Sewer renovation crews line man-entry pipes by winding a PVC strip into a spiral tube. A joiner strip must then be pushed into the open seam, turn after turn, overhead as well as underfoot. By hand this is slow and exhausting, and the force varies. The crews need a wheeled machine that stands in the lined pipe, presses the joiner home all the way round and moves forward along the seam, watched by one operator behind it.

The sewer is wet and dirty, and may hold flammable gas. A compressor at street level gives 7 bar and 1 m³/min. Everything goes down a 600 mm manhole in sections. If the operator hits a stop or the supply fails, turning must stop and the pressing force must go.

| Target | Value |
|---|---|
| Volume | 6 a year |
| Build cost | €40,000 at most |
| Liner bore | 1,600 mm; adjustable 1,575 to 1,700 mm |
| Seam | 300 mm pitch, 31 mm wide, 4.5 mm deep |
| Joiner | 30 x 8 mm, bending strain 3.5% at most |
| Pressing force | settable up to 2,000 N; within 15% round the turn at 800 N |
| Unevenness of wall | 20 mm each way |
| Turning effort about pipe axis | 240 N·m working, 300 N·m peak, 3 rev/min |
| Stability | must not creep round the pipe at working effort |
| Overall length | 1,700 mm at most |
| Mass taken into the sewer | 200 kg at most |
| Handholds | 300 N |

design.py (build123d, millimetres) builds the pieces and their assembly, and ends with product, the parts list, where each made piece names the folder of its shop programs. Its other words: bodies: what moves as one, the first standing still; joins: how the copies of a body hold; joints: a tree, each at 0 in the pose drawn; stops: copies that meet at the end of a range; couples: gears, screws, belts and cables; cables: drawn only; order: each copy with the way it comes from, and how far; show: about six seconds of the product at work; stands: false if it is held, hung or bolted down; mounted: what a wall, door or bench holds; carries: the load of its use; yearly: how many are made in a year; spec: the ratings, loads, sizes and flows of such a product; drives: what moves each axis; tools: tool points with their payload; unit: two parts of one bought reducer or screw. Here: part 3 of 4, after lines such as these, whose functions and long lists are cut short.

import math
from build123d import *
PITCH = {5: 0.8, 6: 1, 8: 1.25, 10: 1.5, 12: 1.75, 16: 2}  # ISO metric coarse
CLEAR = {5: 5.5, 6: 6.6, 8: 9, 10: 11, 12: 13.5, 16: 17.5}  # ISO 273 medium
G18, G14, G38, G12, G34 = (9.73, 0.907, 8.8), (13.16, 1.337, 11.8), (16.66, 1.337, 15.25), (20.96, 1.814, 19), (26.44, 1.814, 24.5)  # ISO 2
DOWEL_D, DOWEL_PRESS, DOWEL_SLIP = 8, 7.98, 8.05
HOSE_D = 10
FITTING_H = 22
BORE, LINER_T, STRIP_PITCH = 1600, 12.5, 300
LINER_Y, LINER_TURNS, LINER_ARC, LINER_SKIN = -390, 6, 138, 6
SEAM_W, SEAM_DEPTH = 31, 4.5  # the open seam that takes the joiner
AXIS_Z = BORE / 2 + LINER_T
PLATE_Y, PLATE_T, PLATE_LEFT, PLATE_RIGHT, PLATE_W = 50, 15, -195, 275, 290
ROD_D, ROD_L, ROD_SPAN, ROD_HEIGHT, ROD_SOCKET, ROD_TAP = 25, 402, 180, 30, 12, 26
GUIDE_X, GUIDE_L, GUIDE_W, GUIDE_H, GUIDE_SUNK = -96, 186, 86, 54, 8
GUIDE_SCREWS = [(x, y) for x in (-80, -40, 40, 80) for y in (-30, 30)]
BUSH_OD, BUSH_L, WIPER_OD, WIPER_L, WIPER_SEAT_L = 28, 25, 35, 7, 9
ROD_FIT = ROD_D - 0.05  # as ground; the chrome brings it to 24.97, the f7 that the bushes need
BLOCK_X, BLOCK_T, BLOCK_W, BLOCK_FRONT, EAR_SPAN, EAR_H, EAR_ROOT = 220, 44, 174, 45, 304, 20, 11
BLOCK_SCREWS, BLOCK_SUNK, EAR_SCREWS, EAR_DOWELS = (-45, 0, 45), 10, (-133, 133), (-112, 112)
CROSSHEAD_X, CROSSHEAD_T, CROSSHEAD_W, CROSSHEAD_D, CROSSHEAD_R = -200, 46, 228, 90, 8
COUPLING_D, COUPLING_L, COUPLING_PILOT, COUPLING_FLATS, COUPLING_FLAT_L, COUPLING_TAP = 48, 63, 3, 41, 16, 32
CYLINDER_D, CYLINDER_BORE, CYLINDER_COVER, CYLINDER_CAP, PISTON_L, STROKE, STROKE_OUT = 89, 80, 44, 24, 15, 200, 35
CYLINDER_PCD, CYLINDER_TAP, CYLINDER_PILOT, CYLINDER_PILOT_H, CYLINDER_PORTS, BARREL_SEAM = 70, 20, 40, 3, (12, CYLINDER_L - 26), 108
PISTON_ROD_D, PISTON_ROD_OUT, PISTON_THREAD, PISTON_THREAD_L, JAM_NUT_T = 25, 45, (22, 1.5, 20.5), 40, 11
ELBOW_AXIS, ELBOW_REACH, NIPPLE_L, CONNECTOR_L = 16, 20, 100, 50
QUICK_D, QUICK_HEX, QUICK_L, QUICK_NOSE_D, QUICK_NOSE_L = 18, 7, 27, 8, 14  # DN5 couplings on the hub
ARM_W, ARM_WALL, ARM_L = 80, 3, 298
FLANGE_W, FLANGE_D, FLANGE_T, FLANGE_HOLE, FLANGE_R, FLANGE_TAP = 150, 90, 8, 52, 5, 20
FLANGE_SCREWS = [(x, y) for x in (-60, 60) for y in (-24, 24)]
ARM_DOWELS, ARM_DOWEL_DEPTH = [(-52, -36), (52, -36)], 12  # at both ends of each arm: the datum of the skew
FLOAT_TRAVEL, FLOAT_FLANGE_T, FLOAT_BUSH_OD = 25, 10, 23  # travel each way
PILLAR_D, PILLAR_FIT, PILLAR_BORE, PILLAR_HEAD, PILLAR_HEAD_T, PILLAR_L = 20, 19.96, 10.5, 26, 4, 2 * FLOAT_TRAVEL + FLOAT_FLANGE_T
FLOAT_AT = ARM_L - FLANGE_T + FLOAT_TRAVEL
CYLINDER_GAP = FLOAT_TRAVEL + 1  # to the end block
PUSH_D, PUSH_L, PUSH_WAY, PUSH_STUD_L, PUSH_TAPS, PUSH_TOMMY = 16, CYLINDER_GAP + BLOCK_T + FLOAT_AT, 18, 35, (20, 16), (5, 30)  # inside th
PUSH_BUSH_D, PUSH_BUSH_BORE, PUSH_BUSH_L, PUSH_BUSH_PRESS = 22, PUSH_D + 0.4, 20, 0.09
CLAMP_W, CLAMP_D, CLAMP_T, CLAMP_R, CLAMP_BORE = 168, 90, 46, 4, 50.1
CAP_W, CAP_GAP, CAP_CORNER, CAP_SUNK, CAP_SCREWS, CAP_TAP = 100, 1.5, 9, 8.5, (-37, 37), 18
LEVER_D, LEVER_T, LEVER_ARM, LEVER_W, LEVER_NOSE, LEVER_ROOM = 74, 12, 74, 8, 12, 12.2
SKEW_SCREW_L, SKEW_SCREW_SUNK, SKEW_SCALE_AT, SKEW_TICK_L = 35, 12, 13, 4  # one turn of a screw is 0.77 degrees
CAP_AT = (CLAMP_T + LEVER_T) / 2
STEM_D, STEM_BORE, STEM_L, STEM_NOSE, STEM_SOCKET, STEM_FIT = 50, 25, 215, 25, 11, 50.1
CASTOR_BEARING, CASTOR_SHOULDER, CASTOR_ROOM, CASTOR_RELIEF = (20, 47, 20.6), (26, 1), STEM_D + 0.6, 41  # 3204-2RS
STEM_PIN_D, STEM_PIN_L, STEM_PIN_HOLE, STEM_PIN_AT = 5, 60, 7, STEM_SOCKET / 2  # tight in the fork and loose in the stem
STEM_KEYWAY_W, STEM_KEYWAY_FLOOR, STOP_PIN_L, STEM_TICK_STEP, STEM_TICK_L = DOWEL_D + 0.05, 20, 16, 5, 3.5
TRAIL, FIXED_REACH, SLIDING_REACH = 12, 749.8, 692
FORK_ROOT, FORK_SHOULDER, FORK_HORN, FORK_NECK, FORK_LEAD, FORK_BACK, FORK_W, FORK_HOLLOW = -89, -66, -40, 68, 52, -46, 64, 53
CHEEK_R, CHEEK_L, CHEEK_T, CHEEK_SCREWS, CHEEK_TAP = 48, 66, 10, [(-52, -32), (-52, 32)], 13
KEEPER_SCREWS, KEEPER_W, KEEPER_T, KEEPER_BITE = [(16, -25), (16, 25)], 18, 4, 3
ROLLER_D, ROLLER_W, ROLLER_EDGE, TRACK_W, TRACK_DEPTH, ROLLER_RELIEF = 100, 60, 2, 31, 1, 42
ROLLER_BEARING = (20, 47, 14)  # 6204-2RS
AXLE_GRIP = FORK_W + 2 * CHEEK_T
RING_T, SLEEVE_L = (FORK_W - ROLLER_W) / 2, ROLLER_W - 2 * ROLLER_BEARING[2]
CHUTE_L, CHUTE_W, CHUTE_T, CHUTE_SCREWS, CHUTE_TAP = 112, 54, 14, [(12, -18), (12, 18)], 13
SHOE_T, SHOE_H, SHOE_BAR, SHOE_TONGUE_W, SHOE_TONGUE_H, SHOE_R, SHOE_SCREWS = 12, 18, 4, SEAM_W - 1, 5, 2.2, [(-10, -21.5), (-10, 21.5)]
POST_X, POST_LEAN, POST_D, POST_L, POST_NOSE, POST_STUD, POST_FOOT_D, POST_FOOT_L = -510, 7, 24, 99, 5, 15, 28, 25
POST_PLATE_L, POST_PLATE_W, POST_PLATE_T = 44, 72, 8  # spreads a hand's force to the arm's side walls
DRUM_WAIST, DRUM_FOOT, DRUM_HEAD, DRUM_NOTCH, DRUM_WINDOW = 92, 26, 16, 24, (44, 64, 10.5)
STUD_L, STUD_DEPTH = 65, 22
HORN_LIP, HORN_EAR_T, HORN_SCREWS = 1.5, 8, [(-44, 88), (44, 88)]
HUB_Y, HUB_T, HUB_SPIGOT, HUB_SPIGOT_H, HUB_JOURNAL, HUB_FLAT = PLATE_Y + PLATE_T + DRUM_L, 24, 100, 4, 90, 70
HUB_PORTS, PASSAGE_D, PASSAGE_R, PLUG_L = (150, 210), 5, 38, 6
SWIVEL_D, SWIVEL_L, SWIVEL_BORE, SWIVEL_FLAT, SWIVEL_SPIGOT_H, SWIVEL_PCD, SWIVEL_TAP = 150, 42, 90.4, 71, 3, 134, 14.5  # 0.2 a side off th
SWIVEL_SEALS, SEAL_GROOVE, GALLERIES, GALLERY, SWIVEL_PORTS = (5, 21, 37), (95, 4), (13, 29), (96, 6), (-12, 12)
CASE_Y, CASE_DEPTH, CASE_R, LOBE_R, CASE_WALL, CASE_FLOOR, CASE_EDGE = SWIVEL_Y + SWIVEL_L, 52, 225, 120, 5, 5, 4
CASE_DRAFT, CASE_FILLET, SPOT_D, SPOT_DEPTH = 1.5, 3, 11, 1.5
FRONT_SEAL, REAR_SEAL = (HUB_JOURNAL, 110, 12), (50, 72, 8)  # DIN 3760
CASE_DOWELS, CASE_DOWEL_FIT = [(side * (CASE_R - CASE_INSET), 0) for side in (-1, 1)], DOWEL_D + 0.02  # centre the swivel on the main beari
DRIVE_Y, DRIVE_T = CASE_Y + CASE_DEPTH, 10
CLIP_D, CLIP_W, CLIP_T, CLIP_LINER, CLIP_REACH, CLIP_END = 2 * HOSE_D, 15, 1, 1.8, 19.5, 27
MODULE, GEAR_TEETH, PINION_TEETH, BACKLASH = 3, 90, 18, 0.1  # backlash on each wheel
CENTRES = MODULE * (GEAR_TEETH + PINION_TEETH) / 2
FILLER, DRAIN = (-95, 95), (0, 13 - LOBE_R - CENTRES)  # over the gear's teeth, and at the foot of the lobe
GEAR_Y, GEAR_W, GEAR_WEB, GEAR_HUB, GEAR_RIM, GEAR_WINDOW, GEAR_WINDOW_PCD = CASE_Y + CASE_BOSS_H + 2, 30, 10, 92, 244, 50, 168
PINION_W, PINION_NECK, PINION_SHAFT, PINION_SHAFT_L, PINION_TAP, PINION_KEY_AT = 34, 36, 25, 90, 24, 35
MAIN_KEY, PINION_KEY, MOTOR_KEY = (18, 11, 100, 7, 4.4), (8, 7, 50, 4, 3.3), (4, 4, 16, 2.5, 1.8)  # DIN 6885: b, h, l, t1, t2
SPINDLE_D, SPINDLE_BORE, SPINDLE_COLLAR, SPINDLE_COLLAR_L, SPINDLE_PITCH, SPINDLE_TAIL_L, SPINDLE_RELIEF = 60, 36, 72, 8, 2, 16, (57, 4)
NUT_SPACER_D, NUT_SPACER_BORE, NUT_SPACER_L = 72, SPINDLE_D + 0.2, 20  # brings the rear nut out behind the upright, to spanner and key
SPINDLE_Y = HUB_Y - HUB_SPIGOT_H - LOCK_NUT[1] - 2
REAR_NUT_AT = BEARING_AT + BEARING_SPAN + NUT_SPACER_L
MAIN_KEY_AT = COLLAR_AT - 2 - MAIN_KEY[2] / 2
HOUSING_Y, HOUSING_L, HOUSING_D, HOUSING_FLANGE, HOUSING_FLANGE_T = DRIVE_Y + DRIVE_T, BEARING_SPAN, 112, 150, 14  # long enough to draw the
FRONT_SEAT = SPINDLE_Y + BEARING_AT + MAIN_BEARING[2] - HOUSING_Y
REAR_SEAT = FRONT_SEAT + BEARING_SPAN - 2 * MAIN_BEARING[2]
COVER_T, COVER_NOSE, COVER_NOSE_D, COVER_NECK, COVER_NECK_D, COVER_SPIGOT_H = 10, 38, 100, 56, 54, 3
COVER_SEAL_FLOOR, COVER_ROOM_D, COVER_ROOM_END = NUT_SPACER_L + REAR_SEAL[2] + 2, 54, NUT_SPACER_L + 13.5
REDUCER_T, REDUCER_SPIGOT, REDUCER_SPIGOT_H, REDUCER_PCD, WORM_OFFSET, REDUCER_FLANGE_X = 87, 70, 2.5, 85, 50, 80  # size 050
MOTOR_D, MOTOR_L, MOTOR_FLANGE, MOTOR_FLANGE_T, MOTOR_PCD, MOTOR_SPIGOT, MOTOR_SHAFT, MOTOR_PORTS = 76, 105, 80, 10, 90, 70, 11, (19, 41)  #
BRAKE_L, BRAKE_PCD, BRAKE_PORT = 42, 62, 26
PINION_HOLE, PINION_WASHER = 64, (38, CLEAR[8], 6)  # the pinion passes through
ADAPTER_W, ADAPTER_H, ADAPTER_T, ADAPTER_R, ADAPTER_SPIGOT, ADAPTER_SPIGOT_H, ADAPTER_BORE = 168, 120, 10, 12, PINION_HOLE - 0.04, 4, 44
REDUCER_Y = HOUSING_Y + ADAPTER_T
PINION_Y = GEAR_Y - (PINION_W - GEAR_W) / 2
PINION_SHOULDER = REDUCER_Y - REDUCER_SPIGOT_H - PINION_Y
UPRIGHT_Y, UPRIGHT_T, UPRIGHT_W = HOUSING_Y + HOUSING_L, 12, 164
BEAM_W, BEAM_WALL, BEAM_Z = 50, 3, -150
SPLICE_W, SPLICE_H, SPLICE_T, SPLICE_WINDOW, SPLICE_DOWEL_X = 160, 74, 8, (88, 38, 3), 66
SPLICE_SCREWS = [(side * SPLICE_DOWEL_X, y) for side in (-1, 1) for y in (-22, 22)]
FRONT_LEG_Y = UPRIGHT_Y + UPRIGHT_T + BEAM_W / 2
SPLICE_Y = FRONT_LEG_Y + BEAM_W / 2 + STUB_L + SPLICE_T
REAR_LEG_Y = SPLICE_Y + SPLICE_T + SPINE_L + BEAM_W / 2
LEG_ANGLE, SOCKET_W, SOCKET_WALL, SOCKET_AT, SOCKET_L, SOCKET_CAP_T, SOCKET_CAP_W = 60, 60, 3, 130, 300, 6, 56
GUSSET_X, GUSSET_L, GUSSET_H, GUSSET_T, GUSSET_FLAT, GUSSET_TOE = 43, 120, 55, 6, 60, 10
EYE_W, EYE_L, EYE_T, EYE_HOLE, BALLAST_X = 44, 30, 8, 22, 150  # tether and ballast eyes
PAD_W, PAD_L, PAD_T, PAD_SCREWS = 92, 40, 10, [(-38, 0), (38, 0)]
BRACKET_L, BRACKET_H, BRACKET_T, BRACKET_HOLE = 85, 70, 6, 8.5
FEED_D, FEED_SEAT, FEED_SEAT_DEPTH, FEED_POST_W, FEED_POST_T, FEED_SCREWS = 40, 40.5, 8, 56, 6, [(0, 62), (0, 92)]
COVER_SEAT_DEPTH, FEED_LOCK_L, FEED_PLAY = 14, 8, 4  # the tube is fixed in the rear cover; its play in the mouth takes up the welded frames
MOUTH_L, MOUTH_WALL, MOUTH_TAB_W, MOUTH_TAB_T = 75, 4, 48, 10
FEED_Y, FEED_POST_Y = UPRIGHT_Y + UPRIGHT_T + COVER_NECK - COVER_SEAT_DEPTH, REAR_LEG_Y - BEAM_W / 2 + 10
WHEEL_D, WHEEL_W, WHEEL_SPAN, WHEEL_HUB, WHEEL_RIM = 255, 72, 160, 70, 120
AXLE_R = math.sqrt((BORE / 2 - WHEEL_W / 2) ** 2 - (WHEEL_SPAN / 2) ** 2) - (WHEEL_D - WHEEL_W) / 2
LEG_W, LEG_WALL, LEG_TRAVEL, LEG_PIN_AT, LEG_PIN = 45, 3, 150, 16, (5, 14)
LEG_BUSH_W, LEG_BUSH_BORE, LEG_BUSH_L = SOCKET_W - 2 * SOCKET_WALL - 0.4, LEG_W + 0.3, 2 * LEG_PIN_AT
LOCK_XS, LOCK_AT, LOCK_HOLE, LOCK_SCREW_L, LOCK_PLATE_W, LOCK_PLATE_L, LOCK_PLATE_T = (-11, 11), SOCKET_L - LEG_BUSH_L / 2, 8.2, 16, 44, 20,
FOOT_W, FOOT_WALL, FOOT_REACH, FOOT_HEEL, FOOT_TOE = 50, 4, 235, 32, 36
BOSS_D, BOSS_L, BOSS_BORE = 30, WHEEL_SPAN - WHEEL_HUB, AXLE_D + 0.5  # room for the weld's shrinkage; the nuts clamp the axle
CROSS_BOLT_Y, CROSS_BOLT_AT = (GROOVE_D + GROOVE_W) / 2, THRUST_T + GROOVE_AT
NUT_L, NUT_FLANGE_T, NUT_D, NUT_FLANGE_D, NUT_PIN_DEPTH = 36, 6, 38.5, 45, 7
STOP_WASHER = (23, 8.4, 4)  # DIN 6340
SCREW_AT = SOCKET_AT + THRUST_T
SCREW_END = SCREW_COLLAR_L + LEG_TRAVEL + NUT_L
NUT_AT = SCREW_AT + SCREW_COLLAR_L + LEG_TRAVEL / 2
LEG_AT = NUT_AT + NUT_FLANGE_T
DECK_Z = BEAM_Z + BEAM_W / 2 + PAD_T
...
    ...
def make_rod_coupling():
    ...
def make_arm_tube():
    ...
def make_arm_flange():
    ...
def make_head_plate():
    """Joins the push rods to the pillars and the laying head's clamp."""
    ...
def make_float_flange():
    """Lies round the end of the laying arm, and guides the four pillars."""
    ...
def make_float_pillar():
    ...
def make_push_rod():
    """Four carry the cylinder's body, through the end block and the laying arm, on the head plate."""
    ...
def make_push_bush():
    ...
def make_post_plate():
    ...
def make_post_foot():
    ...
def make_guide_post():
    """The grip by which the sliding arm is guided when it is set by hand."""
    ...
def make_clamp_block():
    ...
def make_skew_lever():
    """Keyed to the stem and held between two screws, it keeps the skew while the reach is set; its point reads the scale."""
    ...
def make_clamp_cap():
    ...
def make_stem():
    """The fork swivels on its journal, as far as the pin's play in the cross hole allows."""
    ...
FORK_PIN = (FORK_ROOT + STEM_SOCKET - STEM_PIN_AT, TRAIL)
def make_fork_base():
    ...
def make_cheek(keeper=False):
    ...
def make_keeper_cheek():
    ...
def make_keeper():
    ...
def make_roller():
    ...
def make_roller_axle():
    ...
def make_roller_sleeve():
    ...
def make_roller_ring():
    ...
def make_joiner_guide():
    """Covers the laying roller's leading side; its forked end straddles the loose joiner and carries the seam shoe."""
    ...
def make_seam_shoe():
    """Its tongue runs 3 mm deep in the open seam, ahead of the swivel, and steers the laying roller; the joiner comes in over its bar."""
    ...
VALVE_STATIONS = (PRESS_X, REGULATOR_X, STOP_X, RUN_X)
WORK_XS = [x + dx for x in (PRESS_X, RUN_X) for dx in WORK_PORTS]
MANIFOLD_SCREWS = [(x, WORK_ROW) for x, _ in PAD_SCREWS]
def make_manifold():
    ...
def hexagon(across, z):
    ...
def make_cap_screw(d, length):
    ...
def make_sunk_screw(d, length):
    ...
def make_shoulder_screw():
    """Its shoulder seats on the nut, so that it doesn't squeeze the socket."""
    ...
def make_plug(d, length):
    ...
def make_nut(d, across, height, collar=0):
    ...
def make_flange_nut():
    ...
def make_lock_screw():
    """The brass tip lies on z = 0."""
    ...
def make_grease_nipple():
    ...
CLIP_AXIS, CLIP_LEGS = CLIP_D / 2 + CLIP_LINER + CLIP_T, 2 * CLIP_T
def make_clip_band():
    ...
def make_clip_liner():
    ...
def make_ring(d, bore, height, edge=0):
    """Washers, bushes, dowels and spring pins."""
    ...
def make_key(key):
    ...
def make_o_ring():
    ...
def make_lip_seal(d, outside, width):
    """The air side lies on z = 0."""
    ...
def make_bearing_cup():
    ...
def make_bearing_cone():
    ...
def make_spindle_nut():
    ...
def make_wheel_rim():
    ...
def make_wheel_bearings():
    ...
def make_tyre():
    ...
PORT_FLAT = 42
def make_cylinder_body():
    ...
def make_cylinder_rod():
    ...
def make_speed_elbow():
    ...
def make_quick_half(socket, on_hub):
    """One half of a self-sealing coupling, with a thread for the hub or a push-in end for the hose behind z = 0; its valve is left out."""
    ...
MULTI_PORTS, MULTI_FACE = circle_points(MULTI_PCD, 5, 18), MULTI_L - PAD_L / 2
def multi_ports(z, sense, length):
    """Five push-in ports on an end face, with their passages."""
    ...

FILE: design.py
def make_multi_socket():
    with BuildPart() as socket:
        with Locations((0, 0, MULTI_FACE)):
            Cylinder(MULTI_D / 2, MULTI_L, align=DOWN)
            Box(*MULTI_LUG, align=DOWN)  # two bayonet lugs
        Cylinder(MULTI_LUG[0] / 2, 2 * MULTI_L, mode=Mode.INTERSECT)
        with Locations((0, -MULTI_AXIS, 0)):
            Box(PAD_W, MULTI_FOOT_T, PAD_L, align=(Align.CENTER, Align.MIN, Align.CENTER))
            Box(MULTI_D / 2, MULTI_AXIS, PAD_L, align=(Align.CENTER, Align.MIN, Align.CENTER))
        drill([(x, -MULTI_AXIS, 0) for x, _ in PAD_SCREWS], (0, 1, 0), CLEAR[8], MULTI_FOOT_T)
        drill([(0, 0, MULTI_FACE)], (0, 0, -1), MULTI_PLUG_D + 0.2, MULTI_ENTRY)
        with Locations((0, 0, MULTI_FACE)):
            Box(MULTI_KEY + 0.2, MULTI_D, MULTI_ENTRY, align=(Align.CENTER, Align.MAX, Align.MAX), mode=Mode.SUBTRACT)  # takes the plug's key
        multi_ports(-PAD_L / 2, -1, MULTI_L)
    return socket.part


def make_multi_plug():
    lip, groove = MULTI_ENTRY - MULTI_LUG[2], MULTI_LUG[0] / 2 + 0.1
    with BuildPart() as plug:
        Cylinder(MULTI_PLUG_D / 2, MULTI_PLUG_L, align=UP)
        Box(MULTI_KEY, MULTI_D / 2 - 1, MULTI_ENTRY, align=(Align.CENTER, Align.MAX, Align.MIN))
        revolve(half_section([(MULTI_D / 2 + 0.1, 0), (MULTI_RING_D / 2, 0), (MULTI_RING_D / 2, MULTI_RING_L - 2), (MULTI_RING_D / 2 - 2, MULTI_RING_L), (0, MULTI_RING_L),
                              (0, MULTI_ENTRY), (groove, MULTI_ENTRY), (groove, lip), (MULTI_D / 2 + 0.1, lip)]), Axis.Z)  # the bayonet ring
        drill(level(circle_points(MULTI_RING_D + 6, 12, 15), 0), (0, 0, 1), 10, MULTI_RING_L)  # its finger flutes
        multi_ports(MULTI_PLUG_L, 1, MULTI_PLUG_L)
    return plug.part


def make_hose_connector():
    with BuildPart() as connector:
        extrude(hexagon(17, 0), amount=14)
        revolve(half_section([(0, 14), (7.5, 14), (7.5, 20), (9, 20), (9, 36), (7, 38), (7, CONNECTOR_L), (0, CONNECTOR_L)]), Axis.Z)
        port([(0, 0, 0)], (0, 0, 1), (G14[0], G14[1], 6), 10, CONNECTOR_L)
        drill([(0, 0, CONNECTOR_L)], (0, 0, -1), HOSE_D + 0.2, 14)
    return connector.part


def make_fitting(thread):
    with BuildPart() as fitting:
        Cylinder(thread[0] / 2, 6.5, align=DOWN)
        extrude(hexagon(17, 0), amount=7)
        Cylinder(8.2, FITTING_H - 3, align=UP)
        Cylinder(7, FITTING_H, align=UP)  # release collar
        drill([(0, 0, FITTING_H)], (0, 0, -1), 6, FITTING_H + 6.5)
        drill([(0, 0, FITTING_H)], (0, 0, -1), HOSE_D + 0.2, 16)
    return fitting.part


MOTOR_SCREWS, BRAKE_SCREWS = circle_points(MOTOR_PCD, 4, 45), circle_points(BRAKE_PCD, 4, 45)
WORM_L, WORM_WHEEL_D, REDUCER_SLEEVE, MOTOR_SHAFT_L, MOTOR_KEY_AT = 132, 74, 40, 25, 14
REDUCER_MOTOR = Plane((REDUCER_FLANGE_X, WORM_OFFSET, -REDUCER_T / 2), x_dir=(0, 1, 0), z_dir=(1, 0, 0)).location


def make_reducer_case():
    middle = -REDUCER_T / 2
    with BuildPart() as case:
        with BuildSketch(Plane.XY.offset(-4)):
            with Locations((0, 12)):
                RectangleRounded(120, 144, 14)
        extrude(amount=8 - REDUCER_T)
        Cylinder(51, REDUCER_T, align=DOWN)
        Cylinder(REDUCER_SPIGOT / 2 - 0.02, REDUCER_SPIGOT_H, align=UP)
        with Locations(REDUCER_MOTOR):
            Box(MOTOR_FLANGE, MOTOR_FLANGE, 12, align=DOWN)
            Cylinder(30, 24, align=DOWN)
        with Locations(*[(0, y, z) for y in (-44, 62, 72) for z in (-4, 4 - REDUCER_T)]):
            Box(30, 4, 4, mode=Mode.ADD)  # cooling ribs
        drill([(0, 0, REDUCER_SPIGOT_H)], (0, 0, -1), REDUCER_SLEEVE + 0.1, REDUCER_T + REDUCER_SPIGOT_H)
        drill([(0, 0, middle + 12.1)], (0, 0, -1), WORM_WHEEL_D + 8, 24.2)
        for start, d, depth in ((0, MOTOR_SPIGOT, 3), (0, 25.1, WORM_L + 3.1), (7.9, 32.1, 10.2)):
            drill([(REDUCER_FLANGE_X - start, WORM_OFFSET, middle)], (-1, 0, 0), d, depth)
        drill([(REDUCER_MOTOR * Pos(*p)).position for p in MOTOR_SCREWS], (-1, 0, 0), 6, 12)
        drill(level(REDUCER_SCREWS, 0), (0, 0, -1), 8, 14)
    return case.part


def make_reducer_wheel():
    length = REDUCER_T + 2 * REDUCER_SPIGOT_H
    with BuildPart() as wheel:
        Cylinder(REDUCER_SLEEVE / 2, length, align=UP)
        with Locations((0, 0, length / 2)):
            Cylinder(WORM_WHEEL_D / 2, 24)  # gripped by the limiter's friction cones
        drill([(0, 0, 0)], (0, 0, 1), PINION_SHAFT, length)
        keyway(PINION_KEY, PINION_SHAFT, 0, length)
    return wheel.part


def make_reducer_worm():
    with BuildPart() as worm:
        revolve(half_section([(0, -3 - WORM_L), (12.5, -3 - WORM_L), (12.5, -18), (16, -18), (16, -8), (12.5, -8), (12.5, -3), (0, -3)]), Axis.Z)
        drill([(0, 0, 0)], (0, 0, -1), MOTOR_SHAFT + 0.02, MOTOR_SHAFT_L + 2)
        keyway(MOTOR_KEY, MOTOR_SHAFT, -MOTOR_SHAFT_L - 2, 0)
    return worm.part


def make_motor_body():
    with BuildPart() as body:
        with BuildSketch():
            RectangleRounded(MOTOR_FLANGE, MOTOR_FLANGE, 6)
        extrude(amount=MOTOR_FLANGE_T)
        Cylinder(MOTOR_D / 2, MOTOR_L, align=UP)
        Cylinder(MOTOR_SPIGOT / 2 - 0.02, 2.5, align=DOWN)
        Box(MOTOR_FLANGE / 2, 24, MOTOR_PORTS[1] + 13, align=(Align.MIN, Align.CENTER, Align.MIN))  # port pad
        drill([(0, 0, -3)], (0, 0, 1), MOTOR_SHAFT + 0.1, MOTOR_L + 3)
        drill([(-3, 0, 15.9)], (0, 0, 1), 50.2, 70.2)  # the vanes' eccentric chamber
        port([(MOTOR_FLANGE / 2, 0, z) for z in MOTOR_PORTS], (-1, 0, 0), (G14[0], G14[1], 7), 9, 20)
        drill(level(MOTOR_SCREWS, 0), (0, 0, 1), CLEAR[6], MOTOR_FLANGE_T)
        drill(level(BRAKE_SCREWS, MOTOR_L), (0, 0, -1), 5, 12)
    return body.part


def make_motor_rotor():
    with BuildPart() as rotor:
        with Locations((0, 0, -MOTOR_SHAFT_L)):
            Cylinder(MOTOR_SHAFT / 2, MOTOR_L + 2 * MOTOR_SHAFT_L, align=UP)
        with Locations((0, 0, 16)):
            Cylinder(19, 70, align=UP)
            with PolarLocations(19, 6):
                Box(5.6, 3, 70, align=UP)  # vanes
        for z in (-MOTOR_KEY_AT, MOTOR_L + MOTOR_KEY_AT):
            key_seat(MOTOR_KEY, MOTOR_SHAFT, z)
    return rotor.part


def make_brake_body():
    with BuildPart() as body:
        revolve(half_section(tube_section(MOTOR_D, 0, BRAKE_L, 1.5)), Axis.Z)
        with Locations((0, 0, BRAKE_PORT)):
            Box(MOTOR_FLANGE / 2, 20, 22, align=(Align.MIN, Align.CENTER, Align.CENTER))
        for z, d, depth in ((0, 24.2, MOTOR_SHAFT_L + 2), (10.9, 50, 6.2)):
            drill([(0, 0, z)], (0, 0, 1), d, depth)
        port([(MOTOR_FLANGE / 2, 0, BRAKE_PORT)], (-1, 0, 0), (G14[0], G14[1], 6), 9, 14)
        drill(level(BRAKE_SCREWS, 0), (0, 0, 1), CLEAR[5], BRAKE_L)
    return body.part


def make_brake_disc():
    with BuildPart() as disc:
        b = MOTOR_SHAFT / 2 + 0.01
        revolve(half_section([(b, 3), (12, 3), (12, 11), (24, 11), (24, 17), (12, 17), (12, MOTOR_SHAFT_L), (b, MOTOR_SHAFT_L)]), Axis.Z)
        keyway(MOTOR_KEY, MOTOR_SHAFT, 0, MOTOR_SHAFT_L)
    return disc.part


OPERATOR_Y = -12


def make_valve_body(silencers=0, neck=VALVE_NECK):
    with BuildPart() as body:
        with BuildSketch():
            RectangleRounded(VALVE_W, VALVE_D, 4)
        extrude(amount=VALVE_H)
        with Locations((0, OPERATOR_Y, VALVE_H)):
            Cylinder(14, neck, align=UP)
        for x in WORK_PORTS[:silencers]:
            with Locations(Plane((x, VALVE_D / 2, VALVE_H / 2), z_dir=(0, 1, 0))):
                Cone(6.5, 5, 18, align=UP)
        drill([(0, OPERATOR_Y, VALVE_H + neck)], (0, 0, -1), 10, OPERATOR_SUNK)
        drill([(0, OPERATOR_Y, VALVE_H + neck - OPERATOR_SUNK)], (0, 0, 1), 16, 5)
        drill(level(VALVE_SCREWS, 0), (0, 0, 1), CLEAR[5], VALVE_H)
    return body.part


OPERATORS = {"lever": [(5, 70), (9, 76), (11, 104), (8, 110)], "mushroom": [(5, 22), (14, 22), (14, 28), (20, 30), (20, 36), (12, 42)], "knob": [(5, 21), (17, 21), (16, 50), (13, 53)]}


def make_operator(kind):
    with BuildPart() as operator:
        revolve(half_section([(0, 0), (8, 0), (8, 5), (5, 5), *OPERATORS[kind], (0, OPERATORS[kind][-1][1])]), Axis.Z)
    return operator.part


GAUGE_D, GAUGE_NECK, GAUGE_DEPTH = 49, 8, 27


def make_gauge_case():
    top = GAUGE_NECK + GAUGE_DEPTH
    with BuildPart() as case:
        Cylinder(G14[0] / 2, 11, align=DOWN)
        Box(14, 14, GAUGE_NECK, align=UP)
        revolve(half_section([(0, GAUGE_NECK), (GAUGE_D / 2 - 2, GAUGE_NECK), (GAUGE_D / 2, GAUGE_NECK + 2), (GAUGE_D / 2, top), (GAUGE_D / 2 - 3, top), (GAUGE_D / 2 - 3, top - 4), (GAUGE_D / 2 - 1.5, top - 4), (GAUGE_D / 2 - 1.5, top - 5), (0, top - 5)]), Axis.Z)
        drill([(0, 0, -11)], (0, 0, 1), 3, 20)
    return case.part


def make_gauge_dial():
    with BuildPart() as dial:
        with Locations((0, 0, GAUGE_NECK + GAUGE_DEPTH - 5)):
            Cylinder(GAUGE_D / 2 - 1.5, 1, align=UP)
            with Locations(Rot(0, 0, 45)):
                Box(18, 1.5, 2.5, align=(Align.MIN, Align.CENTER, Align.MIN))  # pointer
        with Locations((0, 0, GAUGE_NECK + GAUGE_DEPTH - 4)):
            with PolarLocations(19, 11, 135, 297):
                Box(4, 0.8, 0.8, mode=Mode.SUBTRACT)
    return dial.part


DUMP_BOSS_H, SERVICE_PLUG_L = 56, 58

def make_service_unit():
    """The air comes up the inlet plug into the dump valve, and runs down z through filter-regulator and lubricator to the outlet."""
    lubricator, regulator, dump = SERVICE_STATIONS
    with BuildPart() as unit:
        with BuildSketch():
            RectangleRounded(SERVICE_W, SERVICE_H, 5)
        extrude(amount=SERVICE_L)
        for z, above, below in ((lubricator, (9, 48), ((21, 115), (5, 129))), (regulator, (17, 62), ((21, 115), (5, 129))), (dump, (14, DUMP_BOSS_H), ((13, 34), (9, SERVICE_PLUG_L)))):
            with Locations(Plane((0, 0, z), z_dir=(0, 1, 0))):
                Cylinder(*above, align=UP)
                for size in below:  # bowls with their drains, and the plug
                    Cylinder(*size, align=DOWN)
        port([(0, 0, 0)], (0, 0, 1), (G12[0], G12[1], 13), 12, dump)
        drill([(0, -SERVICE_PLUG_L, dump)], (0, 1, 0), 12, SERVICE_PLUG_L)
        port([(-SERVICE_W / 2, 0, regulator)], (1, 0, 0), (G14[0], G14[1], 4), 13, SERVICE_W / 2)  # for the supply gauge
        drill([(0, DUMP_BOSS_H, dump)], (0, -1, 0), 10, 20)
        drill([(0, DUMP_BOSS_H - 20, dump)], (0, 1, 0), 16, 5)
        drill([(SERVICE_W / 2, 0, z) for z in SERVICE_SCREWS], (-1, 0, 0), 6, 11)
    return unit.part


def make_liner():
    """The ribbed PVC liner, on which the machine stands and works."""
    # It is a whole pipe: only the lower part is drawn, with ribs as rings and its seam open, without the joiner
    r, skin, end, start = BORE / 2, BORE / 2 + LINER_SKIN, LINER_Y + LINER_TURNS * STRIP_PITCH, 180
    ribs = [(a, y + b) for y in range(LINER_Y + 48, end, STRIP_PITCH // 3) for a, b in ((skin, 0), (AXIS_Z, 0), (AXIS_Z, 4), (skin, 4))]
    section = half_section([(r - 1, -SEAM_W / 2), (r + SEAM_DEPTH, -SEAM_W / 2), (r + SEAM_DEPTH, SEAM_W / 2), (r - 1, SEAM_W / 2)])
    half_turn = Solid.sweep(section, Edge.make_helix(STRIP_PITCH, STRIP_PITCH / 2, r), is_frenet=True)
    with BuildPart() as liner:
        wall = Face(Wire.make_polygon([(0, y, -a) for a, y in [(r, LINER_Y), (skin, LINER_Y), *ribs, (skin, end), (r, end)]]))
        revolve(wall.rotate(Axis.Y, -LINER_ARC / 2), Axis.Y, LINER_ARC)
        with Locations(*[Plane.XZ.offset(STRIP_PITCH * (start / 360 - k)).location * Rot(0, 0, start) for k in range(LINER_TURNS)]):
            add(half_turn, mode=Mode.SUBTRACT)
    return liner.part


# ---------------------------------------------------------------- places
MACHINE, FLIP = Pos(0, 0, AXIS_Z), Rot(180, 0, 0)


def frame(point, z_dir, x_dir=None):
    return Plane(point, x_dir=x_dir, z_dir=z_dir).location


def forward(y, x=0, z=0):
    return MACHINE * frame((x, y, z), (0, -1, 0), (1, 0, 0))


def backward(y, x=0, z=0):
    return MACHINE * frame((x, y, z), (0, 1, 0), (1, 0, 0))


def sideways(x, side, y=0, z=0):
    return MACHINE * frame((x, y, z), (side, 0, 0), (0, 0, 1))


def lifted(places, z):
    return [place * Pos(0, 0, z) for place in places]


def spread(places, points, z):
    return [place * Pos(x, y, z) for place in places for x, y in points]


def keyed(shaft, key, d, z):
    return shaft * frame((d / 2 - key[3], 0, z), (1, 0, 0), (0, 0, 1))


LEGS = [MACHINE * Pos(0, y, 0) * Rot(0, side * (180 - LEG_ANGLE), 0) * Rot(0, 0, turn) for y, turn in ((FRONT_LEG_Y, 0), (REAR_LEG_Y, 180)) for side in (1, -1)]
AXLES = [leg * frame((0, -FOOT_REACH, AXLE_R), (1, 0, 0)) for leg in LEGS]
WHEELS = [axle * turn * Pos(0, 0, WHEEL_SPAN / 2) for axle in AXLES for turn in (Pos(), FLIP)]
LEG_PINS = [leg * frame((side * (NUT_D / 2 - NUT_PIN_DEPTH), 0, LEG_AT + LEG_PIN_AT), (side, 0, 0)) for leg in LEGS for side in (1, -1)]
THRUSTS = [leg * Pos(0, 0, SCREW_AT) * FLIP for leg in LEGS]
CROSS_BOLTS = [leg * frame((top * SOCKET_W / 2, CROSS_BOLT_Y, SOCKET_AT + CROSS_BOLT_AT), (top, 0, 0), (0, 1, 0)) for leg in LEGS for top in [math.copysign(1, leg.x_axis.direction.Z)]]
LOCKS = [leg * frame((0, 0, SOCKET_AT + LOCK_AT), (0, 1, 0), (1, 0, 0)) for leg in LEGS]
SPLICES = [backward(SPLICE_Y, z=BEAM_Z) * Rot(0, 180, 0), backward(SPLICE_Y, z=BEAM_Z)]
PADS = [MACHINE * Pos(0, y, DECK_Z - PAD_T) for y in (MULTI_Y, MANIFOLD_Y + WORK_ROW)]
SPINDLE, DRIVE, CASE, SWIVEL, HUB = backward(SPINDLE_Y), forward(HOUSING_Y), forward(CASE_Y + CASE_DEPTH), forward(CASE_Y), forward(HUB_Y)
CLIP_SEATS = [SWIVEL * Pos(x, y, 0) * Rot(0, 0, math.degrees(math.atan2(y, x)) + turn) for (x, y), turn in zip(CLIP_SCREWS, (180, 0))] + [backward(PLATE_Y + PLATE_T, *PLATE_M6[-1])]
CLIPS = [seat * Pos(-CLIP_REACH, 0, 0) for seat in CLIP_SEATS]
BEARINGS = [forward(HOUSING_Y + FRONT_SEAT), backward(HOUSING_Y + REAR_SEAT)]
COVER = backward(UPRIGHT_Y + UPRIGHT_T)
FEED_LOCK = COVER * frame((0, -FEED_D / 2 - FEED_LOCK_L, FEED_LOCK_POINT[2]), (0, -1, 0))
MOUTH = backward(FEED_POST_Y + FEED_POST_T)
PINION = backward(PINION_Y, z=-CENTRES) * Rot(0, 0, 180 / PINION_TEETH)
PINION_END = PINION * Pos(0, 0, PINION_SHOULDER + REDUCER_T + 2 * REDUCER_SPIGOT_H)
REDUCER = forward(REDUCER_Y, z=-CENTRES)
MOTOR = REDUCER * REDUCER_MOTOR
BRAKE = MOTOR * Pos(0, 0, MOTOR_L)
PLATE = forward(PLATE_Y + PLATE_T)
HORN_EARS = [backward(PLATE_Y + PLATE_T + HORN_EAR_T, x, z) for x, z in HORN_SCREWS]
GUIDES = [forward(PLATE_Y, x, z) for x, z in GUIDE_SEATS]
GUIDE_MOUTHS = [guide * frame((side * GUIDE_L / 2, 0, ROD_HEIGHT), (-side, 0, 0)) for guide in GUIDES for side in (1, -1)]
BLOCK, CROSSHEAD = sideways(BLOCK_X, 1), sideways(CROSSHEAD_X, -1)
CYLINDER = MACHINE * frame((BLOCK_X - CYLINDER_GAP, 0, 0), (-1, 0, 0), (0, -1, 0))
PUSH_RODS = spread([BLOCK], PUSH_POINTS, -CYLINDER_GAP)
COUPLING = sideways(CROSSHEAD_X - COUPLING_PILOT, 1)
ELBOWS = [CYLINDER * frame((PORT_FLAT, 0, z), (1, 0, 0), (0, -1, 0)) for z in CYLINDER_PORTS]
NIPPLES = [elbow * frame((ELBOW_REACH - 8, 0, ELBOW_AXIS), (1, 0, 0)) for elbow in ELBOWS]
CONNECTORS = lifted(NIPPLES, NIPPLE_L - 8)
SIDES, REACHES = (-1, 1), (SLIDING_REACH, FIXED_REACH)
ARMS = [CROSSHEAD * Pos(0, 0, CROSSHEAD_T), BLOCK * Pos(0, 0, BLOCK_T)]
FLOAT, FLOAT_FLANGE = ARMS[1] * Pos(0, 0, FLOAT_AT), ARMS[1] * Pos(0, 0, ARM_L - FLANGE_T - FLOAT_FLANGE_T)
PILLARS = spread([FLOAT], FLANGE_SCREWS, -PILLAR_L - PILLAR_HEAD_T)
CLAMPS = [ARMS[0] * Pos(0, 0, ARM_L), FLOAT * Pos(0, 0, FLANGE_T)]
CLAMP_FACES = [clamp * frame((0, 0, CAP_AT), (0, 1, 0), (1, 0, 0)) for clamp in CLAMPS]
STOP_PINS = [clamp * frame((-STEM_KEYWAY_FLOOR - 0.5, 0, LEVER_T / 2), (-1, 0, 0)) for clamp in CLAMPS]
SKEW_SCREWS = [clamp * frame((LEVER_ARM, side * (LEVER_NOSE / 2 + SKEW_SCREW_L), LEVER_T / 2), (0, side, 0)) for clamp in CLAMPS for side in (1, -1)]
HEADS = [MACHINE * frame((side * reach, 0, -side * TRAIL), (0, -1, 0), (side, 0, 0)) for side, reach in zip(SIDES, REACHES)]
STEMS = [MACHINE * frame((side * (reach + FORK_ROOT + STEM_SOCKET), 0, 0), (-side, 0, 0), (0, side, 0)) for side, reach in zip(SIDES, REACHES)]
CASTORS = lifted(STEMS, -CASTOR_SHOULDER[1] - CASTOR_BEARING[2])
KEEPER_SIDES = [HEADS[0] * FLIP, HEADS[1]]
HEAD_SIDES = [side * turn for side in KEEPER_SIDES for turn in (Pos(), FLIP)]
CHUTE = HEADS[1] * frame((FORK_SHOULDER, FORK_LEAD, 0), (0, 1, 0), (1, 0, 0))
SHOE = CHUTE * Pos(CHUTE_L, 0, CHUTE_T)
POST_PLATE = MACHINE * Pos(POST_X, 0, ARM_W / 2)
POST = POST_PLATE * Pos(0, 0, POST_PLATE_T) * Rot(0, -POST_LEAN, 0)
MANIFOLD = MACHINE * Pos(0, MANIFOLD_Y, DECK_Z)
VALVES = [MANIFOLD * Pos(x, 0, MANIFOLD_H) for x in VALVE_STATIONS]
HANDLES = [valve * Pos(0, OPERATOR_Y, VALVE_H + neck - OPERATOR_SUNK) for valve, neck in zip(VALVES, (VALVE_NECK, VALVE_NECK, STOP_NECK, VALVE_NECK))]
INLET = MANIFOLD * frame((STOP_X, 10 - MANIFOLD_D / 2, AIR_Z), (0, -1, 0), (1, 0, 0))
SERVICE = INLET * Pos(0, 0, INLET_PIPE_L - 10)
SERVICE_INLET = SERVICE * frame((0, -SERVICE_PLUG_L, SERVICE_STATIONS[2]), (0, -1, 0))
GAUGES = [MANIFOLD * Pos(PRESS_GAUGE_X, 0, MANIFOLD_H), SERVICE * frame((-SERVICE_W / 2, 0, SERVICE_STATIONS[1]), (-1, 0, 0))]
BRACKET = MACHINE * frame((STOP_X + SERVICE_W / 2, SERVICE_Y - sum(SERVICE_SCREWS) / 2, DECK_Z + AIR_Z), (1, 0, 0), (0, 1, 0))
MULTI = forward(MULTI_Y, z=DECK_Z + MULTI_AXIS)
MULTI_PLUG = MULTI * Pos(0, 0, MULTI_FACE - MULTI_ENTRY)
SMALL_FITTINGS = [SWIVEL * frame((x, SWIVEL_FLAT, z), (0, 1, 0), (1, 0, 0)) for x, z in zip(SWIVEL_PORTS, GALLERIES)]
HUB_HALVES = [HUB * Rot(0, 0, a) * frame((HUB_FLAT, 0, HUB_PORT_Z), (1, 0, 0), (0, 1, 0)) for a in HUB_PORTS]
HOSE_HALVES = [half * Pos(0, 0, 2 * QUICK_HEX + QUICK_L) * FLIP for half in HUB_HALVES]
FITTINGS = ([MANIFOLD * frame((x, -MANIFOLD_D / 2, AIR_Z), (0, -1, 0), (0, 0, 1)) for x in (*WORK_XS, 0)]
            + [MOTOR * frame((MOTOR_FLANGE / 2, 0, z), (1, 0, 0), (0, 1, 0)) for z in (*MOTOR_PORTS, MOTOR_L + BRAKE_PORT)])
PLUGS = [MANIFOLD * frame((x, 0, AIR_Z), (x, 0, 0)) for x in (MANIFOLD_LEFT, MANIFOLD_RIGHT)]


def copies(piece, places):
    return [place * piece for place in places]


if __name__ == "__main__":
    dowel, washer_16, nut_16 = make_ring(DOWEL_D, 0, 20, 0.8), make_ring(30, 17, 3), make_nut(16, 24, 14.8, 4.8)
    large_washer, eye = make_ring(18, 6.4, 1.6), make_tether_eye()
    assembly = Compound(children=[
        MACHINE * make_liner(),  # Liner-1
        forward(REAR_LEG_Y - BEAM_W / 2, z=BEAM_Z) * make_spine(),  # Spine-1
        forward(SPLICE_Y - SPLICE_T, z=BEAM_Z) * make_spine_stub(),  # Spine stub-1
        *copies(make_spine_flange(), SPLICES),  # Spine flange
        *copies(make_cap_screw(10, 30), spread(SPLICES[1:], SPLICE_SCREWS, SPLICE_T)),  # Spine screw
        *copies(make_flange_nut(), spread(SPLICES[:1], SPLICE_SCREWS, SPLICE_T)),  # Spine nut
        *copies(make_cross_beam(), [sideways(0, 1, y, BEAM_Z) for y in (FRONT_LEG_Y, REAR_LEG_Y)]),  # Cross beam
        *copies(make_socket(), lifted(LEGS, SOCKET_AT)),  # Socket
        *copies(make_socket_cap(), lifted(LEGS, SOCKET_AT - SOCKET_CAP_T)),  # Socket cap
        *copies(make_lock_plate(), lifted(LOCKS, SOCKET_W / 2)),  # Lock plate
        *copies(make_lock_screw(), spread(LOCKS, [(x, 0) for x in LOCK_XS], LEG_W / 2)),  # Lock screw
        forward(UPRIGHT_Y + UPRIGHT_T) * make_upright(),  # Upright-1
        *copies(make_gusset(), [MACHINE * frame((side * GUSSET_X - GUSSET_T / 2, UPRIGHT_Y + UPRIGHT_T, DECK_Z - PAD_T), (1, 0, 0), (0, 1, 0)) for side in SIDES]),  # Gusset
        MACHINE * Pos(0, REAR_LEG_Y + BEAM_W / 2 + EYE_L, BEAM_Z - EYE_T / 2) * eye,  # Tether eye-1
        *copies(eye, [backward(REAR_LEG_Y - EYE_T / 2, side * BALLAST_X, BEAM_Z - BEAM_W / 2 - EYE_L) for side in SIDES]),  # Ballast eye
        *copies(make_pad(), PADS),  # Mounting pad
        BRACKET * make_service_bracket(),  # Service bracket-1
        backward(FEED_POST_Y) * make_feed_post(),  # Feed post-1
        backward(FEED_Y) * make_feed_tube(),  # Feed tube-1
        FEED_LOCK * make_plug(6, FEED_LOCK_L),  # Feed tube screw-1
        MOUTH * make_feed_mouth(),  # Feed mouth-1
        *copies(large_washer, spread([MOUTH], FEED_SCREWS, MOUTH_TAB_T)),  # Mouth washer
        *copies(make_cap_screw(6, 20), spread([MOUTH], FEED_SCREWS, MOUTH_TAB_T + 1.6)),  # Mouth screw
        *copies(make_leg_tube(), lifted(LEGS, LEG_AT)),  # Leg tube
        *copies(make_leg_bush(), lifted(LEGS, LEG_AT) + lifted(LEGS, SOCKET_AT + SOCKET_L - LEG_BUSH_L)),  # Leg bush
        *copies(make_foot(), [leg * frame((0, -FOOT_REACH - FOOT_TOE, AXLE_R), (0, 1, 0), (1, 0, 0)) for leg in LEGS]),  # Foot
        *copies(make_axle_boss(), lifted(AXLES, -BOSS_L / 2)),  # Axle boss
        *copies(make_leg_nut(), lifted(LEGS, NUT_AT)),  # Leg nut
        *copies(make_ring(LEG_PIN[0], 3, LEG_PIN[1], 0.4), LEG_PINS),  # Leg nut pin
        *copies(make_leg_screw(), lifted(LEGS, SCREW_AT)),  # Leg screw
        *copies(make_thrust_washer(), THRUSTS),  # Thrust washer
        *copies(make_ring(*STOP_WASHER), lifted(LEGS, SCREW_AT + SCREW_END)),  # Stop washer
        *copies(make_cap_screw(8, 16), lifted(LEGS, SCREW_AT + SCREW_END + STOP_WASHER[2])),  # Stop screw
        *copies(make_shoulder_screw(), CROSS_BOLTS),  # Leg bolt
        *copies(make_nut(6, 10, 5.2), [bolt * Pos(0, 0, -SOCKET_W) * FLIP for bolt in CROSS_BOLTS]),  # Socket nut
        *copies(make_wheel_axle(), AXLES),  # Wheel axle
        *copies(make_wheel_bearings(), WHEELS),  # Wheel bearings
        *copies(make_wheel_rim(), WHEELS),  # Wheel rim
        *copies(make_tyre(), WHEELS),  # Tyre
        *copies(washer_16, lifted(WHEELS, WHEEL_HUB / 2)),  # Wheel washer
        *copies(nut_16, lifted(WHEELS, WHEEL_HUB / 2 + 3)),  # Wheel nut
        backward(HOUSING_Y) * make_bearing_housing(),  # Bearing housing-1
        backward(HOUSING_Y) * frame(GREASE_POINT, (0, -1, 0)) * make_grease_nipple(),  # Grease nipple-1
        *copies(make_bearing_cup(), BEARINGS),  # Bearing cup
        *copies(make_bearing_cone(), BEARINGS),  # Bearing cone
        SPINDLE * make_spindle(),  # Spindle-1
        *copies(make_spindle_nut(), [HUB * Pos(0, 0, HUB_SPIGOT_H), SPINDLE * Pos(0, 0, REAR_NUT_AT)]),  # Spindle nut
        SPINDLE * Pos(0, 0, REAR_NUT_AT - NUT_SPACER_L) * make_nut_spacer(),  # Nut spacer-1
        keyed(SPINDLE, MAIN_KEY, SPINDLE_D, MAIN_KEY_AT) * make_key(MAIN_KEY),  # Spindle key-1
        backward(GEAR_Y) * make_gear(),  # Gear-1
        DRIVE * make_drive_plate(),  # Drive plate-1
        *copies(make_sunk_screw(8, 20), spread([DRIVE], HOUSING_SCREWS, DRIVE_T)),  # Drive plate screw
        backward(HOUSING_Y + 3, *FILLER) * make_plug(G34[0], 12),  # Filler plug-1
        backward(HOUSING_Y + 1, *DRAIN) * make_plug(G14[0], 10),  # Drain plug-1
        REDUCER * make_reducer_flange(),  # Reducer flange-1
        *copies(make_sunk_screw(8, 20), spread([REDUCER], REDUCER_SCREWS, ADAPTER_T)),  # Reducer screw
        *copies(make_cap_screw(8, 20), [backward(REDUCER_Y, x, z) for x, z in ADAPTER_TAPS]),  # Reducer flange screw
        PINION * make_pinion(),  # Pinion-1
        keyed(PINION, PINION_KEY, PINION_SHAFT, PINION_SHOULDER + PINION_KEY_AT) * make_key(PINION_KEY),  # Pinion key-1
        PINION_END * make_pinion_washer(),  # Pinion washer-1
        PINION_END * Pos(0, 0, PINION_WASHER[2]) * make_sunk_screw(8, 25),  # Pinion screw-1
        REDUCER * make_reducer_case(),  # Reducer case-1
        PINION * Pos(0, 0, PINION_SHOULDER) * make_reducer_wheel(),  # Reducer wheel-1
        MOTOR * make_reducer_worm(),  # Reducer worm-1
        MOTOR * make_motor_body(),  # Air motor body-1
        MOTOR * make_motor_rotor(),  # Air motor rotor-1
        *copies(make_key(MOTOR_KEY), [keyed(MOTOR, MOTOR_KEY, MOTOR_SHAFT, z) for z in (-MOTOR_KEY_AT, MOTOR_L + MOTOR_KEY_AT)]),  # Motor key
        *copies(make_cap_screw(6, 20), spread([MOTOR], MOTOR_SCREWS, MOTOR_FLANGE_T)),  # Motor screw
        BRAKE * make_brake_body(),  # Brake body-1
        BRAKE * make_brake_disc(),  # Brake disc-1
        *copies(make_cap_screw(5, 50), spread([BRAKE], BRAKE_SCREWS, BRAKE_L)),  # Brake screw
        CASE * make_gear_case(),  # Gear case-1
        *copies(make_cap_screw(6, 60), spread([CASE], SPOT_SCREWS, CASE_DEPTH - SPOT_DEPTH)),  # Case screw
        *copies(make_clip_band(), CLIPS),  # Hose clip band
        *copies(make_clip_liner(), CLIPS),  # Hose clip liner
        *copies(make_ring(12, 6.4, 1.6), lifted(CLIP_SEATS, CLIP_LEGS)),  # Clip washer
        *copies(make_cap_screw(6, 65), lifted(CLIP_SEATS[:2], CLIP_LEGS + 1.6)),  # Clip screw
        CLIP_SEATS[2] * Pos(0, 0, CLIP_LEGS + 1.6) * make_cap_screw(6, 16),  # Loop clip screw-1
        backward(CASE_Y + SWIVEL_SPIGOT_H) * make_lip_seal(*FRONT_SEAL),  # Front seal-1
        SWIVEL * make_swivel_ring(),  # Swivel ring-1
        *copies(make_o_ring(), [SWIVEL * Pos(0, 0, z) for z in SWIVEL_SEALS]),  # Swivel O-ring
        *copies(make_cap_screw(6, 16), spread([backward(CASE_Y)], SWIVEL_SCREWS, CASE_FLOOR - SPOT_DEPTH)),  # Swivel screw
        HUB * make_hub(),  # Hub-1
        *copies(make_plug(6, PLUG_L), [HUB * Rot(0, 0, a) * Pos(PASSAGE_R, 0, HUB_SPIGOT_H - 0.5) for a in HUB_PORTS]),  # Passage plug
        *copies(make_sunk_screw(8, 25), spread([COVER], UPRIGHT_SCREWS, 0)),  # Upright screw
        COVER * make_rear_cover(),  # Rear cover-1
        COVER * Pos(0, 0, COVER_SEAL_FLOOR) * FLIP * make_lip_seal(*REAR_SEAL),  # Rear seal-1
        *copies(make_cap_screw(8, 35), spread([COVER], HOUSING_SCREWS, COVER_T)),  # Cover screw
        HUB * make_drum(),  # Drum-1
        *copies(make_ring(10, 0, STUD_L, 0.6), spread([HUB], ROTOR_SCREWS, -STUD_DEPTH)),  # Rotor stud
        *copies(make_flange_nut(), spread([HUB], ROTOR_SCREWS, DRUM_FOOT)),  # Rotor nut
        MACHINE * Pos(0, PLATE_Y + PLATE_T, 0) * make_joiner_horn(),  # Joiner horn-1
        *copies(large_washer, HORN_EARS),  # Horn washer
        *copies(make_cap_screw(6, 20), lifted(HORN_EARS, 1.6)),  # Horn screw
        PLATE * make_rotor_plate(),  # Rotor plate-1
        *copies(make_sunk_screw(10, 30), spread([PLATE], DRUM_SCREWS, PLATE_T)),  # Plate screw
        *copies(dowel, spread([PLATE], PLATE_DOWELS, PLATE_T - 10) + spread(ARMS, ARM_DOWELS, -ARM_DOWEL_DEPTH) + spread(SPLICES, [(SPLICE_DOWEL_X, 0)], SPLICE_T - 20)),  # Dowel
        *copies(dowel, spread(CLAMPS, ARM_DOWELS, -FLANGE_T)),  # Clamp dowel
        *copies(dowel, spread([DRIVE], CASE_DOWELS, 0)),  # Case dowel
        *copies(make_guide_housing(), GUIDES),  # Guide housing
        *copies(make_ring(BUSH_OD + 0.06, ROD_D + 0.02, BUSH_L, 0.5), lifted(GUIDE_MOUTHS, WIPER_SEAT_L)),  # Guide bush
        *copies(make_lip_seal(ROD_FIT, WIPER_OD, WIPER_L), lifted(GUIDE_MOUTHS, WIPER_SEAT_L - WIPER_L)),  # Rod wiper
        *copies(make_cap_screw(8, 60), spread(GUIDES, GUIDE_SCREWS, GUIDE_H - GUIDE_SUNK)),  # Guide screw
        BLOCK * make_end_block(),  # End block-1
        *copies(make_cap_screw(10, 100), [forward(BLOCK_SUNK - BLOCK_FRONT, BLOCK_X + BLOCK_T / 2, z) for z in BLOCK_SCREWS]),  # Block screw
        *copies(make_cap_screw(10, 35), [forward(PLATE_Y - EAR_H, BLOCK_X + BLOCK_T / 2, z) for z in EAR_SCREWS]),  # Ear screw
        CYLINDER * make_cylinder_body(),  # Cylinder body-1
        CYLINDER * Pos(0, 0, STROKE_OUT) * make_cylinder_rod(),  # Cylinder rod-1
        *copies(make_ring(10, 0, PUSH_STUD_L, 0.6), lifted(PUSH_RODS, -PUSH_STUD_L / 2)),  # Push rod stud

        *copies(make_push_bush(), spread([BLOCK], PUSH_POINTS, BLOCK_T - PUSH_BUSH_L)),  # Push bush
        *copies(make_push_rod(), PUSH_RODS),  # Push rod
        COUPLING * Pos(0, 0, COUPLING_L) * make_nut(PISTON_THREAD[0], 32, JAM_NUT_T),  # Jam nut-1
        COUPLING * make_rod_coupling(),  # Rod coupling-1
        CROSSHEAD * make_crosshead(),  # Crosshead-1
        ARMS[0] * make_cap_screw(16, 65),  # Coupling screw-1
        *copies(make_guide_rod(), [place * FLIP for place in spread([CROSSHEAD], ROD_POINTS, ROD_SOCKET)]),  # Guide rod
        *copies(make_cap_screw(12, 55), spread([CROSSHEAD], ROD_POINTS, CROSSHEAD_T)),  # Rod screw
        *copies(make_speed_elbow(), ELBOWS),  # Speed elbow
        *copies(make_ring(G14[0], 8, NIPPLE_L, 0.8), NIPPLES),  # Port pipe
        CONNECTORS[0] * make_hose_connector(),  # Quick coupling-1
        CONNECTORS[1] * make_hose_connector(),  # Hose connector-1
        *copies(make_arm_tube(), lifted(ARMS, FLANGE_T)),  # Arm tube
        *copies(make_arm_flange(), [ARMS[0], ARMS[0] * Pos(0, 0, ARM_L - FLANGE_T), ARMS[1]]),  # Arm flange
        *copies(make_cap_screw(10, 25), spread([*lifted(ARMS, FLANGE_T), ARMS[0] * Pos(0, 0, ARM_L - FLANGE_T) * FLIP], FLANGE_SCREWS, 0)),  # Arm screw
        FLOAT_FLANGE * make_float_flange(),  # Float flange-1
        *copies(make_ring(FLOAT_BUSH_OD + 0.05, PILLAR_D + 0.02, FLOAT_FLANGE_T, 0.4), spread([FLOAT_FLANGE], FLANGE_SCREWS, 0)),  # Float bush
        *copies(make_float_pillar(), PILLARS),  # Float pillar
        *copies(make_cap_screw(10, 90), [pillar * FLIP for pillar in PILLARS]),  # Pillar screw
        FLOAT * make_head_plate(),  # Head plate-1
        *copies(make_sunk_screw(6, 20), spread([FLOAT], PUSH_POINTS, FLANGE_T)),  # Push rod screw
        POST_PLATE * make_post_plate(),  # Post plate-1
        POST * make_post_foot(),  # Post foot-1
        POST * Pos(0, 0, POST_FOOT_L) * make_guide_post(),  # Guide post-1
        *copies(make_clamp_block(), CLAMPS),  # Clamp block
        *copies(make_clamp_cap(), CLAMPS),  # Clamp cap
        *copies(make_cap_screw(8, 50), spread(CLAMP_FACES, [(x, 0) for x in CAP_SCREWS], CLAMP_D / 2 - CAP_SUNK)),  # Clamp screw
        *copies(make_skew_lever(), CLAMPS),  # Skew lever
        *copies(make_ring(DOWEL_D, 0, STOP_PIN_L, 0.8), STOP_PINS),  # Stop pin
        *copies(make_plug(6, SKEW_SCREW_L), SKEW_SCREWS),  # Skew screw
        *copies(make_stem(), STEMS),  # Stem
        *copies(make_fork_base(), HEADS),  # Fork base
        *copies(make_ring(CASTOR_BEARING[1], 30.1, CASTOR_BEARING[2], 0.3), CASTORS),  # Castor bearing outer
        *copies(make_ring(30, CASTOR_BEARING[0], CASTOR_BEARING[2]), CASTORS),  # Castor bearing inner
        *copies(make_ring(STEM_PIN_D, 3, STEM_PIN_L, 0.4), spread(HEADS, [FORK_PIN], -STEM_PIN_L / 2)),  # Stem pin
        *copies(make_keeper_cheek(), lifted(HEAD_SIDES[::2], FORK_W / 2)),  # Keeper cheek
        *copies(make_cheek(), lifted(HEAD_SIDES[1::2], FORK_W / 2)),  # Cheek
        *copies(make_sunk_screw(8, 20), spread(HEAD_SIDES, CHEEK_SCREWS, AXLE_GRIP / 2)),  # Cheek screw
        *copies(make_roller(), HEADS),  # Roller
        *copies(make_ring(ROLLER_BEARING[1], 28.7, ROLLER_BEARING[2], 0.3), lifted(HEAD_SIDES, SLEEVE_L / 2)),  # Roller bearing outer
        *copies(make_ring(28.6, ROLLER_BEARING[0], ROLLER_BEARING[2]), lifted(HEAD_SIDES, SLEEVE_L / 2)),  # Roller bearing inner
        *copies(make_roller_sleeve(), lifted(HEADS, -SLEEVE_L / 2)),  # Roller sleeve
        *copies(make_roller_ring(), lifted(HEAD_SIDES, ROLLER_W / 2)),  # Roller ring
        *copies(make_roller_axle(), lifted(KEEPER_SIDES, -AXLE_GRIP / 2)),  # Roller axle
        *copies(make_keeper(), lifted(KEEPER_SIDES, AXLE_GRIP / 2)),  # Keeper
        *copies(make_cap_screw(6, 12), spread(KEEPER_SIDES, KEEPER_SCREWS, AXLE_GRIP / 2 + KEEPER_T)),  # Keeper screw
        CHUTE * make_joiner_guide(),  # Joiner guide-1
        *copies(make_sunk_screw(5, 25), spread([CHUTE], CHUTE_SCREWS, CHUTE_T)),  # Joiner guide screw
        SHOE * make_seam_shoe(),  # Seam shoe-1
        *copies(make_cap_screw(5, 25), spread([SHOE], SHOE_SCREWS, SHOE_T)),  # Shoe screw
        MANIFOLD * make_manifold(),  # Manifold-1
        *copies(make_cap_screw(8, 35), spread([MANIFOLD], MANIFOLD_SCREWS, MANIFOLD_H - MANIFOLD_SUNK)),  # Pad screw
        MULTI * make_multi_socket(),  # Multi-coupling socket-1
        MULTI_PLUG * make_multi_plug(),  # Multi-coupling plug-1
        *copies(make_cap_screw(8, 20), spread(PADS[:1], PAD_SCREWS, PAD_T + MULTI_FOOT_T)),  # Multi-coupling screw
        VALVES[0] * make_valve_body(2),  # Press valve-1
        HANDLES[0] * make_operator("lever"),  # Press lever-1
        VALVES[1] * make_valve_body(),  # Regulator-1
        HANDLES[1] * make_operator("knob"),  # Regulator knob-1
        VALVES[2] * make_valve_body(1, STOP_NECK),  # Stop valve-1
        HANDLES[2] * make_operator("mushroom"),  # Stop button-1
        VALVES[3] * make_valve_body(2),  # Rotor valve-1
        HANDLES[3] * make_operator("lever"),  # Rotor lever-1
        *copies(make_cap_screw(5, 40), spread(VALVES, VALVE_SCREWS, VALVE_H)),  # Valve screw
        GAUGES[0] * make_gauge_case(),  # Press gauge case-1
        GAUGES[0] * make_gauge_dial(),  # Press gauge dial-1
        GAUGES[1] * make_gauge_case(),  # Gauge case-1
        GAUGES[1] * make_gauge_dial(),  # Gauge dial-1
        PLUGS[0] * make_plug(G12[0], 10),  # Supply plug-1
        PLUGS[1] * make_plug(G14[0], 10),  # Gallery plug-1
        INLET * make_ring(G12[0], 15, INLET_PIPE_L, 1),  # Inlet pipe-1
        SERVICE * make_service_unit(),  # Service unit-1
        SERVICE * frame((0, DUMP_BOSS_H - 20, SERVICE_STATIONS[2]), (0, 1, 0)) * make_operator("mushroom"),  # Dump button-1
        *copies(large_washer, spread([BRACKET], BRACKET_SCREWS, BRACKET_T)),  # Bracket washer
        *copies(make_cap_screw(6, 16), spread([BRACKET], BRACKET_SCREWS, BRACKET_T + 1.6)),  # Bracket screw
        *copies(make_fitting(G18), SMALL_FITTINGS),  # Swivel fitting
        *copies(make_fitting(G14), FITTINGS),  # Hose fitting
        HUB_HALVES[0] * make_quick_half(socket=True, on_hub=True),  # Hub socket-1
        HOSE_HALVES[0] * make_quick_half(socket=False, on_hub=False),  # Hose plug-1
        HUB_HALVES[1] * make_quick_half(socket=False, on_hub=True),  # Hub plug-1
        HOSE_HALVES[1] * make_quick_half(socket=True, on_hub=False),  # Hose socket-1
    ])


# ---------------------------------------------------------------- product
def n(name, first=1, last=None):
    return [f"{name}-{k}" for k in range(first, (last or first) + 1)]


def each(k, *names, per=1):
    """The copies of these pieces that belong to the k-th leg, arm or wheel."""
    return [copy for name in names for copy in n(name, k * per + 1, (k + 1) * per)]


def spot(place):
    return [round(v, 4) for v in place.position]


def way(place, sign=1):
    return [round(sign * v, 6) for v in place.z_axis.direction]


def put(names, direction=None, travel=40):
    names = [names] if isinstance(names, str) else names
    return {"put": names, "from": list(direction), "travel": travel} if direction else {"put": names}


def group(name, steps, direction, travel):
    return [{"group": name, "steps": steps}, put("@" + name, direction, travel)]


def thread(male, size, start, end):
    return {"male": male, "d": size[0], "pitch": size[1], "from": list(start), "to": list(end)}


def tapped(d, points, z0, z1):
    return [thread(False, (d, PITCH[d]), (x, y, z0), (x, y, z1)) for x, y in points]


def made(folder, material, finish, **more):
    return {"folder": folder, "material": material, "finish": finish, **more}


def unit(name, material, finish, grams, **more):
    return {"bought": name, "material": material, "finish": finish, "grams": grams, **more}


def standard(name, finish="stainless steel"):
    return {"bought": name, "finish": finish}


def joint(name, kind, on, place, **more):
    return {"name": name, "type": kind, "on": on, "moves": name, "at": spot(place), "axis": way(place), **more}
